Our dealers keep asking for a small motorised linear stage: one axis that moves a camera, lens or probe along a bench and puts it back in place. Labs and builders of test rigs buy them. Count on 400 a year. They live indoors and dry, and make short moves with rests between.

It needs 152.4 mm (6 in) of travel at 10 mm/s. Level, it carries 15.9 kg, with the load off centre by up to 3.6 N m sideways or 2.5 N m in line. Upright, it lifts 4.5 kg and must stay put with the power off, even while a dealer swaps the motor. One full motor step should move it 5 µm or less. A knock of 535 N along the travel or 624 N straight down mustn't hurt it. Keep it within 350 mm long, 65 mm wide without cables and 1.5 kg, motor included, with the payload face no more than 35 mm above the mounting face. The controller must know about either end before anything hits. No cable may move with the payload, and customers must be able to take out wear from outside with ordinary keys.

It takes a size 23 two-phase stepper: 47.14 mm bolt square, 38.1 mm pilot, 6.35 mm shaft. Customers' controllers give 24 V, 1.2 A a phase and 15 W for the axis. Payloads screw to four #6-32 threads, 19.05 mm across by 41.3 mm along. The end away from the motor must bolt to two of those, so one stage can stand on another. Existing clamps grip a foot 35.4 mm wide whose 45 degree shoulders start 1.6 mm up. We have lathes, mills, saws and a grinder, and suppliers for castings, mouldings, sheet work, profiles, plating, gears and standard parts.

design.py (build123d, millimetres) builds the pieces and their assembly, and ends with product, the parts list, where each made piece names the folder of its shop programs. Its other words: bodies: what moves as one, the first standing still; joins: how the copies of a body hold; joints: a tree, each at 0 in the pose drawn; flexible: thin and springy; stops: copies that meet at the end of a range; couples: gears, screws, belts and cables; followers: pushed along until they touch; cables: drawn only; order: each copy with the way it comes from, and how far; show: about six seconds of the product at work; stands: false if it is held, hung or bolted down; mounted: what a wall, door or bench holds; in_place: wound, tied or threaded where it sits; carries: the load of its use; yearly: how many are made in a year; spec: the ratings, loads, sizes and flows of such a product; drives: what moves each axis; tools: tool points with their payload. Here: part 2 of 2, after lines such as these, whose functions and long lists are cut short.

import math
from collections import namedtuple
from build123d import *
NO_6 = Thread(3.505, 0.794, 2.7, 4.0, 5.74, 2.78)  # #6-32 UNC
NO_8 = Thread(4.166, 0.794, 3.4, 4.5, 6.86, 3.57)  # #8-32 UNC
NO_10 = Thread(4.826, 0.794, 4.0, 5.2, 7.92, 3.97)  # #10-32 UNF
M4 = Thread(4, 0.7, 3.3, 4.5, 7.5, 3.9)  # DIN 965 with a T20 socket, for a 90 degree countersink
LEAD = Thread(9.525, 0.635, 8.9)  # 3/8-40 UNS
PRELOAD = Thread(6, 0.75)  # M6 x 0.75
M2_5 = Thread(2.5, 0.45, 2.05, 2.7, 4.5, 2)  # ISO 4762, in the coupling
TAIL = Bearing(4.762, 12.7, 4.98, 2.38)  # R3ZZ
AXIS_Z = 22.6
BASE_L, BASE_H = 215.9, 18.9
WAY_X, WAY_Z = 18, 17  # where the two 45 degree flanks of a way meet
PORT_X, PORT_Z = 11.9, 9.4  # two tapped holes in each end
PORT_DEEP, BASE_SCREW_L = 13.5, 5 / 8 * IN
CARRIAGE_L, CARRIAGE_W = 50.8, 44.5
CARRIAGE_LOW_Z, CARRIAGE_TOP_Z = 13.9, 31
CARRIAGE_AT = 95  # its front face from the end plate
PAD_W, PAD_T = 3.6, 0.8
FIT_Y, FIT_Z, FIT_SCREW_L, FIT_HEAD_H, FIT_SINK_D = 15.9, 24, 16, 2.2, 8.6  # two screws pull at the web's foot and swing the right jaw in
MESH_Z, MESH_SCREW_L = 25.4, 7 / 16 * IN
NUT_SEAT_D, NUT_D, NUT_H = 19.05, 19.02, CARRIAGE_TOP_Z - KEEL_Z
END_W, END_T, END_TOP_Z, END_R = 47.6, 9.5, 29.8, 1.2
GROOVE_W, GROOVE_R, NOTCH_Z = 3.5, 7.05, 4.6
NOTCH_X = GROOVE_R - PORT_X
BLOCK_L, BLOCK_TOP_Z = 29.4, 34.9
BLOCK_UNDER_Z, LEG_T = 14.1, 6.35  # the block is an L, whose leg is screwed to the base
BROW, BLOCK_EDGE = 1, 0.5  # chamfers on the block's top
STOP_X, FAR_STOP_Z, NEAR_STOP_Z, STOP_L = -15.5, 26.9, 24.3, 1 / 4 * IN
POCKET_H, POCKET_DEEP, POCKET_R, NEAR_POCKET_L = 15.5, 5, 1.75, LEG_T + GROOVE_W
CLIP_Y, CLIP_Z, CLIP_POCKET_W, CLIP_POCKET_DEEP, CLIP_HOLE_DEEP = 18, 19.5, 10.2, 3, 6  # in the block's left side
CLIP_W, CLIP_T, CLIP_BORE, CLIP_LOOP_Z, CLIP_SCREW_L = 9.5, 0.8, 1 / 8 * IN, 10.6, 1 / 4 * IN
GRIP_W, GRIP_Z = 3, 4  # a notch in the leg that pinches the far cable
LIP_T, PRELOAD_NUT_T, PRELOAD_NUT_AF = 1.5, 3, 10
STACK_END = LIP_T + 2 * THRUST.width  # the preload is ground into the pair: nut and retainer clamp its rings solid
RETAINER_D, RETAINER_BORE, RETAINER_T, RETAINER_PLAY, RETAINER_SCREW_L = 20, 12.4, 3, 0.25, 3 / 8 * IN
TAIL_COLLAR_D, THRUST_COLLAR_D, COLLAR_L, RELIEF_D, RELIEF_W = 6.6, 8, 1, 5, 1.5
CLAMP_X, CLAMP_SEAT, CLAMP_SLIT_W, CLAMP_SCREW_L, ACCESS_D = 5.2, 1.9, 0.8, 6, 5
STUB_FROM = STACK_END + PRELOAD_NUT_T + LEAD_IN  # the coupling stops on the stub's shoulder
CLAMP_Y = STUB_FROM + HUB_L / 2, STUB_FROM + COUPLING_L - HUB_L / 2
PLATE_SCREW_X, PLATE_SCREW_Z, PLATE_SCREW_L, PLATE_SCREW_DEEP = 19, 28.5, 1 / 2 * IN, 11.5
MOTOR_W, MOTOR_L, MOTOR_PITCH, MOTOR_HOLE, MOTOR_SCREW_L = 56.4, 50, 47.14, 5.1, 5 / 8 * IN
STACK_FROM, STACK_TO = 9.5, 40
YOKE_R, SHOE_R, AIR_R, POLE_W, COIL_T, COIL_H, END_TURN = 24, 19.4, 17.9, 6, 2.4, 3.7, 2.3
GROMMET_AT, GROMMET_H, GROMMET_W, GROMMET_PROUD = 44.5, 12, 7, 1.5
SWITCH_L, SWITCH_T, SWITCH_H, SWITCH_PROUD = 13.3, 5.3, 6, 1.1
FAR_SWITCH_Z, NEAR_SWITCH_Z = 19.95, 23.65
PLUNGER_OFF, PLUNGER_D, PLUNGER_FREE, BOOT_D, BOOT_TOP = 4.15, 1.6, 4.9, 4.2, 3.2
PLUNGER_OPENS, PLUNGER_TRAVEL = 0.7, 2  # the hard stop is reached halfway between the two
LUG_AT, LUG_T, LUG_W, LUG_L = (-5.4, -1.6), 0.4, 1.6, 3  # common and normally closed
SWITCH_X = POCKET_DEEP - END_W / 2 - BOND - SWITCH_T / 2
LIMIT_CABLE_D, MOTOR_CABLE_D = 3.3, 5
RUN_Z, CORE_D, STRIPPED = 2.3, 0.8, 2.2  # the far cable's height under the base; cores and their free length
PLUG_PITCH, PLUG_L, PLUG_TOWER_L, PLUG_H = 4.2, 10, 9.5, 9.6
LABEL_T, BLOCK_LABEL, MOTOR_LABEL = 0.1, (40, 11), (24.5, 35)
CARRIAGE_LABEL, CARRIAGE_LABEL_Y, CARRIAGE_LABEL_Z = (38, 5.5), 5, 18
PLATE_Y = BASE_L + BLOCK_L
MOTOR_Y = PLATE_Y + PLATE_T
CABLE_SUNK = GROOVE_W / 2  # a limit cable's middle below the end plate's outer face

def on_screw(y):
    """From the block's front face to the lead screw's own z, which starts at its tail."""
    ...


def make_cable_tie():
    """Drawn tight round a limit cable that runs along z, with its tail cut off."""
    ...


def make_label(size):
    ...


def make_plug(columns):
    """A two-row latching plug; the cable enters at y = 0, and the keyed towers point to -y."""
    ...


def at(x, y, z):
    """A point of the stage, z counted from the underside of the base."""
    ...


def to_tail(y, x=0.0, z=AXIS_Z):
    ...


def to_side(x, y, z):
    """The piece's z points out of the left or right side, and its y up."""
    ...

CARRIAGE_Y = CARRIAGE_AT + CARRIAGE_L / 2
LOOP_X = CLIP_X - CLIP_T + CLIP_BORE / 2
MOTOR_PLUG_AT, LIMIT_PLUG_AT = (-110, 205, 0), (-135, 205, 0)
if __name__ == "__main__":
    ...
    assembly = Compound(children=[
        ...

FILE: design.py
        to_tail(BASE_L, NOTCH_X, GRIP_Z) * make_cable_tie(),  # Cable tie-1
        Pos(*at(0, BASE_L + BROW + 0.8 + BLOCK_LABEL[1] / 2, BLOCK_TOP_Z)) * make_label(BLOCK_LABEL),  # Block label-1
        Pos(*at(0, MOTOR_Y + (STACK_FROM + STACK_TO) / 2, AXIS_Z + MOTOR_W / 2)) * make_label(MOTOR_LABEL),  # Motor label-1
        to_side(-CARRIAGE_W / 2, CARRIAGE_Y + CARRIAGE_LABEL_Y, CARRIAGE_LABEL_Z) * make_label(CARRIAGE_LABEL),  # Carriage label-1
        Pos(*MOTOR_PLUG_AT) * make_plug(3),  # Motor plug-1
        Pos(*LIMIT_PLUG_AT) * make_plug(2),  # Limit plug-1
    ])


def copies(name, count):
    return [f"{name}-{k}" for k in range(1, count + 1)]


def thread(size, male, start, end):
    return {"male": male, "d": size.d, "pitch": size.pitch, "from": start, "to": end}


def fastener(name, size, length, finish, material="alloy steel", head=0.0):
    return {"bought": name, "material": material, "finish": finish, "threads": [thread(size, True, [0, 0, -head], [0, 0, -length])]}


def part_of_unit(unit, material, finish, grams):
    return {"bought": unit, "material": material, "finish": finish, "grams": grams}


STEPPER = "NEMA 23 stepper motor 56 x 50, round shaft 6.35 x 15, 1.8 deg, 3 A, 0.85 ohm, 0.9 N m"
SWITCH = "sealed subminiature microswitch 13.3 x 5.3, pin plunger, two posts, 30 V 0.1 A"
R3 = "ball bearing R3ZZ 4.762 x 12.7 x 4.98"
ANGULAR = "sealed angular contact ball bearing 706A-2RZ 6 x 17 x 6, matched DF, light preload"
ALUMINIUM = "aluminium 6061-T6"
MOTOR_FIXED = ["Motor front cap-1", "Motor stator-1", "Motor winding-1", "Motor rear cap-1", "Motor wave washer-1", "Motor grommet-1",
               *copies("Motor bearing outer ring", 2), *copies("Motor tie screw", 4)]
MOTOR_TURNING = ["Motor rotor-1", *copies("Motor bearing inner ring", 2)]
TRAVEL = [NO_6.d - CARRIAGE_AT, BASE_L - NO_6.d - CARRIAGE_AT - CARRIAGE_L]  # from one stop screw's head to the other
OVERRUN = PLUNGER_FREE - PLUNGER_OPENS - NO_6.d  # from where a limit opens to its stop
RATED_THRUST, STALL_THRUST = 105, 350  # N at the nut
FAR_CABLE_Y, GROOVE_TOP_Z = CABLE_SUNK - END_T, PORT_Z + GROOVE_R
NEAR_CABLE_Y, NEAR_JACKET_Z = BASE_L + NEAR_POCKET_L - CABLE_SUNK, NEAR_SWITCH_Z - LUG_AT[1] - STRIPPED
NEAR_LUG_Y = BASE_L - SWITCH_PROUD + SWITCH_H + LUG_L - CORE_D / 2  # where both cores are soldered on
CORES = ("black plastic", "red plastic")
X, Y, Z, LEFT, TAILWARD, DOWNWARD = [1, 0, 0], [0, 1, 0], [0, 0, 1], [-1, 0, 0], [0, -1, 0], [0, 0, -1]


def switch(k):
    return [f"Limit switch {part}-{k}" for part in ("case", "boot", "plunger", "terminals")]


def thrust_bearing(k):
    return [f"Thrust bearing inner ring-{k}", f"Thrust bearing outer ring-{k}"]


def put(names, way, travel):
    return {"put": [names] if isinstance(names, str) else names, "from": way, "travel": travel}


def cable(d, finish, *stations):
    return {"d": d, "finish": finish, "through": [["frame", point, way] for point, way in stations]}


product = {
    "name": "Motorized dovetail lead screw stage, 152.4 mm travel",
    "yearly": 400,
    "pieces": {
        "Base": {"folder": "base", "material": ALUMINIUM, "finish": "#26242c anodised aluminium"},  # hard anodised
        "Carriage": {"folder": "carriage", "material": ALUMINIUM, "finish": "#e2e2e6 anodised aluminium"},
        "Bearing pad": {"folder": "bearing_pad", "material": "PTFE", "finish": "#2a2326 plastic"},  # filled PTFE compound
        "Drive nut": {"folder": "drive_nut", "material": "acetal (POM)", "finish": "#a98582 plastic",  # PTFE-filled acetal
                      "threads": [thread(LEAD, False, [0, -NUT_D / 2, 0], [0, NUT_D / 2, 0])]},
        "Lead screw": {"folder": "lead_screw", "material": "bolt steel 23MnB4", "finish": "nickel",  # its turned ends are bare
                       "threads": [thread(LEAD, True, [0, 0, TAIL.width + COLLAR_L], [0, 0, on_screw(LIP_T - COLLAR_L)]),
                                   thread(PRELOAD, True, [0, 0, on_screw(STACK_END)], [0, 0, on_screw(STUB_FROM)])]},
        "End plate": {"folder": "end_plate", "material": ALUMINIUM, "finish": "#26242c anodised aluminium"},
        "Motor block": {"folder": "motor_block", "material": ALUMINIUM, "finish": "#26242c anodised aluminium"},
        "Motor plate": {"folder": "motor_plate", "material": ALUMINIUM, "finish": "#26242c anodised aluminium"},
        "Bearing retainer": {"folder": "bearing_retainer", "material": "alloy steel 42CrMo4", "finish": "blackened steel"},
        "Coupling": {"bought": "flexible beam coupling 16 x 20, clamp hubs, bores 5 and 6.35, 1.8 N m peak, 0.13 offset", "material": "stainless steel 303",
                     "finish": "stainless steel",
                     "threads": [thread(M2_5, False, [CLAMP_X, -CLAMP_SLIT_W / 2, y - STUB_FROM], [CLAMP_X, -CLAMP_SCREW_L, y - STUB_FROM]) for y in CLAMP_Y]},
        "Coupling screw": {"bought": "ISO4762 M2.5x6", "finish": "blackened steel"},
        "Base screw": fastener("socket cap screw #10-32 x 5/8, ASME B18.3", NO_10, BASE_SCREW_L, "blackened steel"),
        "Plate screw": fastener("socket cap screw #10-32 x 1/2, ASME B18.3", NO_10, PLATE_SCREW_L, "blackened steel"),
        "Motor screw": fastener("socket cap screw #8-32 x 5/8, ASME B18.3", NO_8, MOTOR_SCREW_L, "stainless steel", "stainless steel 304"),
        "Clip screw": fastener("socket cap screw #6-32 x 1/4, ASME B18.3", NO_6, CLIP_SCREW_L, "blackened steel"),
        "Retainer screw": fastener("socket cap screw #6-32 x 3/8, ASME B18.3", NO_6, RETAINER_SCREW_L, "blackened steel"),
        "Hard stop": fastener("nylon socket cap screw #6-32 x 1/4, knurled head", NO_6, STOP_L, "#e4e4e8 plastic", "PA6"),
        "Fit screw": fastener("countersunk hexalobular screw DIN 965 TX M4x16, nylon patch", M4, FIT_SCREW_L, "stainless steel", "stainless steel 304", FIT_HEAD_H),
        "Mesh screw": fastener("socket set screw #10-32 x 7/16, nylon patch, ASME B18.3", NO_10, MESH_SCREW_L, "blackened steel"),
        "Dowel": {"bought": "hardened dowel pin 1/8 x 3/8, ASME B18.8.2", "material": "hardened steel", "finish": "ground steel"},
        "Preload nut": {"bought": "ISO4035 M6x0.75", "finish": "zinc steel"},
        "Retaining ring": {"bought": "internal retaining ring (bore circlip) 1/2 inch, ASME B27.7", "material": "spring steel", "finish": "blackened spring steel"},
        "Tail bearing inner ring": part_of_unit(R3, "bearing steel", "steel", 0.7),
        "Tail bearing outer ring": part_of_unit(R3, "bearing steel", "steel", 2.1),
        "Thrust bearing inner ring": part_of_unit(ANGULAR, "bearing steel", "steel", 1.7),
        "Thrust bearing outer ring": part_of_unit(ANGULAR, "bearing steel", "steel", 4.8),
        "Motor front cap": part_of_unit(STEPPER, "die-cast aluminium", "#55525a paint", 56),
        "Motor rear cap": part_of_unit(STEPPER, "die-cast aluminium", "#55525a paint", 36),
        "Motor stator": part_of_unit(STEPPER, "laminated steel", "#2c2a30 paint", 280),
        "Motor winding": part_of_unit(STEPPER, "copper", "copper", 45),
        "Motor rotor": part_of_unit(STEPPER, "steel", "ground steel", 190),
        "Motor bearing inner ring": part_of_unit(STEPPER, "bearing steel", "steel", 3),
        "Motor bearing outer ring": part_of_unit(STEPPER, "bearing steel", "steel", 9),
        "Motor wave washer": part_of_unit(STEPPER, "spring steel", "steel", 0.3),
        "Motor tie screw": part_of_unit(STEPPER, "steel", "blackened steel", 2.7),
        "Motor grommet": part_of_unit(STEPPER, "rubber", "black rubber", 0.3),
        "Limit switch case": part_of_unit(SWITCH, "pbt", "black plastic", 0.6),
        "Limit switch boot": part_of_unit(SWITCH, "silicone", "#4a66b8 plastic", 0.02),
        "Limit switch plunger": part_of_unit(SWITCH, "pbt", "#27305a plastic", 0.02),
        "Limit switch terminals": part_of_unit(SWITCH, "brass", "silver-plated", 0.03),
        "End plate potting": {"bought": "black epoxy potting resin", "material": "epoxy resin", "finish": "black plastic", "grams": 0.4},
        "Block potting": {"bought": "black epoxy potting resin, poured", "material": "epoxy resin", "finish": "black plastic", "grams": 0.4},
        "Cable clip": {"bought": "nylon P-clip 1/8 inch, 3/8 wide", "material": "PA6", "finish": "black plastic", "grams": 0.5, "flexible": True},
        "Cable tie": {"bought": "nylon cable tie 2.5 x 100", "material": "PA6", "finish": "black plastic", "grams": 0.1},
        "Block label": {"bought": "self-adhesive label 40 x 11, printed WARNING: PINCH POINTS AT BOTH ENDS, KEEP HANDS CLEAR",
                        "material": "PET", "finish": "white plastic", "grams": 0.06},
        "Motor label": {"bought": "self-adhesive label 24.5 x 35, printed WARNING: MAX 1.2 A PER PHASE, MORE CAN BREAK THE DRIVE NUT",
                        "material": "PET", "finish": "white plastic", "grams": 0.1},
        "Carriage label": {"bought": "self-adhesive label 38 x 5.5", "material": "PET", "finish": "white plastic", "grams": 0.03},
        "Motor plug": {"bought": "keyed latching cable plug, 6 poles, 4.2 pitch, 9 A", "material": "PA6", "finish": "#e8e4d8 plastic", "grams": 3},
        "Limit plug": {"bought": "keyed latching cable plug, 4 poles, 4.2 pitch, 9 A", "material": "PA6", "finish": "#e8e4d8 plastic", "grams": 2},
    },
    "bodies": {
        "frame": ["Base-1"],
        "carriage": ["Carriage-1", "Drive nut-1", "Mesh screw-1", "Carriage label-1", *copies("Bearing pad", 4), *copies("Fit screw", 2)],
        "spindle": ["Lead screw-1", "Tail bearing inner ring-1", *copies("Thrust bearing inner ring", 2), "Preload nut-1",
                    "Coupling-1", *copies("Coupling screw", 2), *MOTOR_TURNING],
        "far plunger": ["Limit switch plunger-1"],
        "near plunger": ["Limit switch plunger-2"],
    },
    "joins": [
        *[[name, "Carriage-1", "glue"] for name in copies("Bearing pad", 4)],  # etched on the back for the epoxy
        *[[name, "Motor block-1", "press"] for name in copies("Dowel", 2)],
        *[[name, "Base-1", "press"] for name in copies("Dowel", 6)[2:]],
        ["Tail bearing inner ring-1", "Lead screw-1", "press"],
        ["Coupling-1", "Lead screw-1", "clamp"], ["Coupling-1", "Motor rotor-1", "clamp"],
        ["Limit switch case-1", "End plate-1", "glue"], ["End plate potting-1", "End plate-1", "glue"],
        ["Limit switch case-2", "Motor block-1", "glue"], ["Block potting-1", "Motor block-1", "glue"],
        ["Block label-1", "Motor block-1", "glue"], ["Motor label-1", "Motor stator-1", "glue"], ["Carriage label-1", "Carriage-1", "glue"],
        ["Retaining ring-1", "End plate-1", "snap"],  # closed with pliers and let go in its groove
    ],
    "joints": [
        {"name": "travel", "type": "slide", "on": "frame", "moves": "carriage", "at": at(0, CARRIAGE_Y, WAY_Z), "axis": Y, "range": TRAVEL},
        {"name": "screw", "type": "hinge", "on": "frame", "moves": "spindle", "at": at(0, BASE_L + LIP_T, AXIS_Z), "axis": Y},
        {"name": "far limit", "type": "slide", "on": "frame", "moves": "far plunger", "at": at(SWITCH_X, PLUNGER_FREE, FAR_SWITCH_Z + PLUNGER_OFF),
         "axis": TAILWARD, "range": [0, PLUNGER_TRAVEL]},
        {"name": "near limit", "type": "slide", "on": "frame", "moves": "near plunger", "at": at(SWITCH_X, BASE_L - PLUNGER_FREE, NEAR_SWITCH_Z - PLUNGER_OFF),
         "axis": Y, "range": [0, PLUNGER_TRAVEL]},
    ],
    "stops": [{"joint": "travel", "at": TRAVEL[0], "between": ["Carriage-1", "Hard stop-1"]},
              {"joint": "travel", "at": TRAVEL[1], "between": ["Carriage-1", "Hard stop-2"]}],
    "couples": [{"follows": "screw", "drive": "travel", "ratio": -360 / LEAD.pitch, "between": ["Lead screw-1", "Drive nut-1"]}],
    "followers": [{"joint": "far limit", "between": ["Limit switch plunger-1", "Carriage-1"], "toward": -1},
                  {"joint": "near limit", "between": ["Limit switch plunger-2", "Carriage-1"], "toward": -1}],
    # Peak: the stall at the set current, 0.36 N m, under the stage's momentary 535 N. Bearings and coupling also bear a stall at the full 3 A (890 N).
    "drives": [{"joint": "travel", "by": ["Motor stator-1", "Motor rotor-1"], "rated": RATED_THRUST, "peak": STALL_THRUST, "speed": 10, "brake": False}],
    "tools": [{"on": "Carriage-1", "at": at(0, CARRIAGE_Y, CARRIAGE_TOP_Z), "payload_kg": 15.9}],
    # Rails, from the separate controller, which holds the fuse and whose stop button cuts the motor rail:
    #   24 V, from its chopper, limited to 1.2 A a phase and less at rest, by the 6-pole plug and the motor lead (4 x 0.5 mm2) to both phases of the stepper
    #   5 V, 10 mA, from its two limit inputs, by the 4-pole plug and one two-core cable each to the normally closed switches
    "cables": [
        cable(MOTOR_CABLE_D, "#46444c rubber",
              (at(-YOKE_R + 2, MOTOR_Y + GROMMET_AT, AXIS_Z), LEFT), (at(-31, MOTOR_Y + GROMMET_AT, AXIS_Z), LEFT),
              ([-57, 293, 21.5], [-1, -0.3, -0.2]), ([-79, 286, 16], [-1, -0.6, -0.45]), ([-93, 264, 4], [-0.1, -1, -0.15]),
              ([-97, 238, 3], [-0.4, -1, 0]), ([MOTOR_PLUG_AT[0], MOTOR_PLUG_AT[1], PLUG_H / 2], TAILWARD)),
        cable(LIMIT_CABLE_D, "black rubber",
              (at(SWITCH_X + STRIPPED, FAR_CABLE_Y, GROOVE_TOP_Z), X), (at(-PORT_X, FAR_CABLE_Y, GROOVE_TOP_Z), X),
              (at(NOTCH_X, FAR_CABLE_Y, PORT_Z), DOWNWARD), (at(NOTCH_X, FAR_CABLE_Y, NOTCH_Z + 1.5), DOWNWARD),
              (at(NOTCH_X, -4, RUN_Z), Y), (at(NOTCH_X, 10, RUN_Z), Y), (at(NOTCH_X, BASE_L - 10, GRIP_Z), Y), (at(NOTCH_X, BASE_L + LEG_T + 2, GRIP_Z), Y),
              ([-24, PLATE_Y - 2, 11.5], [-1, 0, 0.2]), ([-48, 244, 17], [-1, 0, 0.2]), ([-77, 245, 21], LEFT), ([-105, 243, 17], [-1, -0.3, -0.3]),
              ([LIMIT_PLUG_AT[0] + PLUG_PITCH / 2, LIMIT_PLUG_AT[1], PLUG_H / 2], TAILWARD)),
        cable(LIMIT_CABLE_D, "black rubber",
              (at(SWITCH_X, NEAR_CABLE_Y, NEAR_JACKET_Z), DOWNWARD), (at(SWITCH_X, NEAR_CABLE_Y, BLOCK_UNDER_Z + 1.5), DOWNWARD),
              (at(LOOP_X, BASE_L + CLIP_Y - CLIP_W / 2, CLIP_LOOP_Z), Y), (at(LOOP_X, BASE_L + CLIP_Y + CLIP_W / 2, CLIP_LOOP_Z), Y),
              ([-25, PLATE_Y - 2, 16.3], LEFT), ([-46, 240, 19.7], [-1, -0.1, 0.15]), ([-77, 240, 25], [-1, 0, 0.1]), ([-110, 240, 23], [-1, -0.2, -0.3]),
              ([LIMIT_PLUG_AT[0] - PLUG_PITCH / 2, LIMIT_PLUG_AT[1], PLUG_H / 2], TAILWARD)),
        *[cable(CORE_D, colour, (at(SWITCH_X + STRIPPED, FAR_CABLE_Y, GROOVE_TOP_Z + way * CORE_D), LEFT),
                (at(SWITCH_X, FAR_CABLE_Y, FAR_SWITCH_Z + lug - way * (LUG_T + CORE_D) / 2), LEFT))
          for colour, lug, way in zip(CORES, LUG_AT, (-1, 1))],
        *[cable(CORE_D, colour, (at(SWITCH_X, NEAR_CABLE_Y - way * CORE_D, NEAR_JACKET_Z), Z),
                (at(SWITCH_X, NEAR_LUG_Y, NEAR_SWITCH_Z - lug - LUG_T / 2), Z))
          for colour, lug, way in zip(CORES, LUG_AT, (-1, 1))],
    ],
    "order": [  # the steel cap screws go in with threadlocker
        {"put": ["Base-1"]},
        put(["Dowel-3", "Dowel-4"], TAILWARD, 10), put(["Dowel-5", "Dowel-6"], Y, 10),
        {"group": "carriage", "steps": [
            {"put": ["Carriage-1"]},
            *[{"put": [name], "path": [[-hand * PAD_W, 0, 0], [0, 0, -12]]} for name, hand in zip(copies("Bearing pad", 4), (-1, -1, 1, 1))],
            put("Drive nut-1", Z, 20), put("Mesh screw-1", LEFT, 15), put(copies("Fit screw", 2), X, 20)]},
        put("@carriage", TAILWARD, 150),
        {"group": "block", "steps": [
            {"put": ["Motor block-1"]},
            put(copies("Dowel", 2), Y, 10), put(switch(2), LEFT, 10), put("Hard stop-2", TAILWARD, 10),
            # each switch is potted with its cable soldered on, left side up, behind tape over the pocket's open faces
            {"put": ["Block potting-1"], "in_place": "poured"}]},
        put("@block", Y, 20),
        put(["Base screw-3", "Base screw-4"], Y, 45),
        {"group": "spindle", "steps": [
            {"put": ["Lead screw-1"]},
            put(thrust_bearing(1), Y, 25), put(thrust_bearing(2), Y, 20),
            put("Preload nut-1", Y, 15)]},  # 2 N m on the solid inner rings, with threadlocker
        put("@spindle", Y, 270),  # wound through the drive nut
        put("Bearing retainer-1", Y, 25),
        put(copies("Retainer screw", 2), Y, 30),
        put("Coupling-1", Y, 25),
        put("Coupling screw-1", DOWNWARD, 20),
        {"group": "end plate", "steps": [
            {"put": ["End plate-1"]},
            put(switch(1), LEFT, 10), put("Hard stop-1", Y, 10), {"put": ["End plate potting-1"], "in_place": "poured"}]},
        put("@end plate", TAILWARD, 20),
        put(["Base screw-1", "Base screw-2"], TAILWARD, 25),
        put(["Tail bearing inner ring-1", "Tail bearing outer ring-1"], TAILWARD, 12),
        put("Retaining ring-1", TAILWARD, 6),
        put("Cable tie-1", DOWNWARD, 10), put("Cable clip-1", LEFT, 15), put("Clip screw-1", LEFT, 12),
        put("Motor plate-1", Y, 15),
        put(copies("Plate screw", 2), Y, 22),
        put(MOTOR_FIXED + MOTOR_TURNING, Y, 30),
        put(copies("Motor screw", 4), Y, 65),
        put("Coupling screw-2", DOWNWARD, 35),
        put(["Block label-1", "Motor label-1"], Z, 25), put("Carriage label-1", LEFT, 10),
        put(["Motor plug-1", "Limit plug-1"], Z, 20),  # their contacts are crimped on the cables' cores
    ],
    "show": [{"move": {"travel": TRAVEL[1] - OVERRUN}, "seconds": 1.5}, {"move": {"travel": TRAVEL[0] + OVERRUN}, "seconds": 3}, {"move": {"travel": 0}, "seconds": 1.5}],
    "carries": [{"on": ["Carriage-1"], "newtons": 156}],
    "stands": False,
    "mounted": ["Base-1"],  # on the user's riser, by cleats on its feet
    "spec": {"grams": 1300, "volts": 24, "watts": 15, "mates": [["Motor plate-1", "NEMA 23"]],  # 0.65 kg of stage and an estimated 0.65 kg of motor
             "work": [{"drive": "travel", "by": "motor", "out": "travel", "travel": 152.4, "newtons": 44, "rated": RATED_THRUST}],
             "loads": [{"joint": "travel", "newtons": 535},
                       *[{"on": "Carriage-1", "newtons": newtons, "way": DOWNWARD, "at": at(x, CARRIAGE_Y + y, CARRIAGE_TOP_Z)}
                         for newtons, x, y in ((624, 0, 0), (156, 23, 0), (156, 0, 16))]]},
}
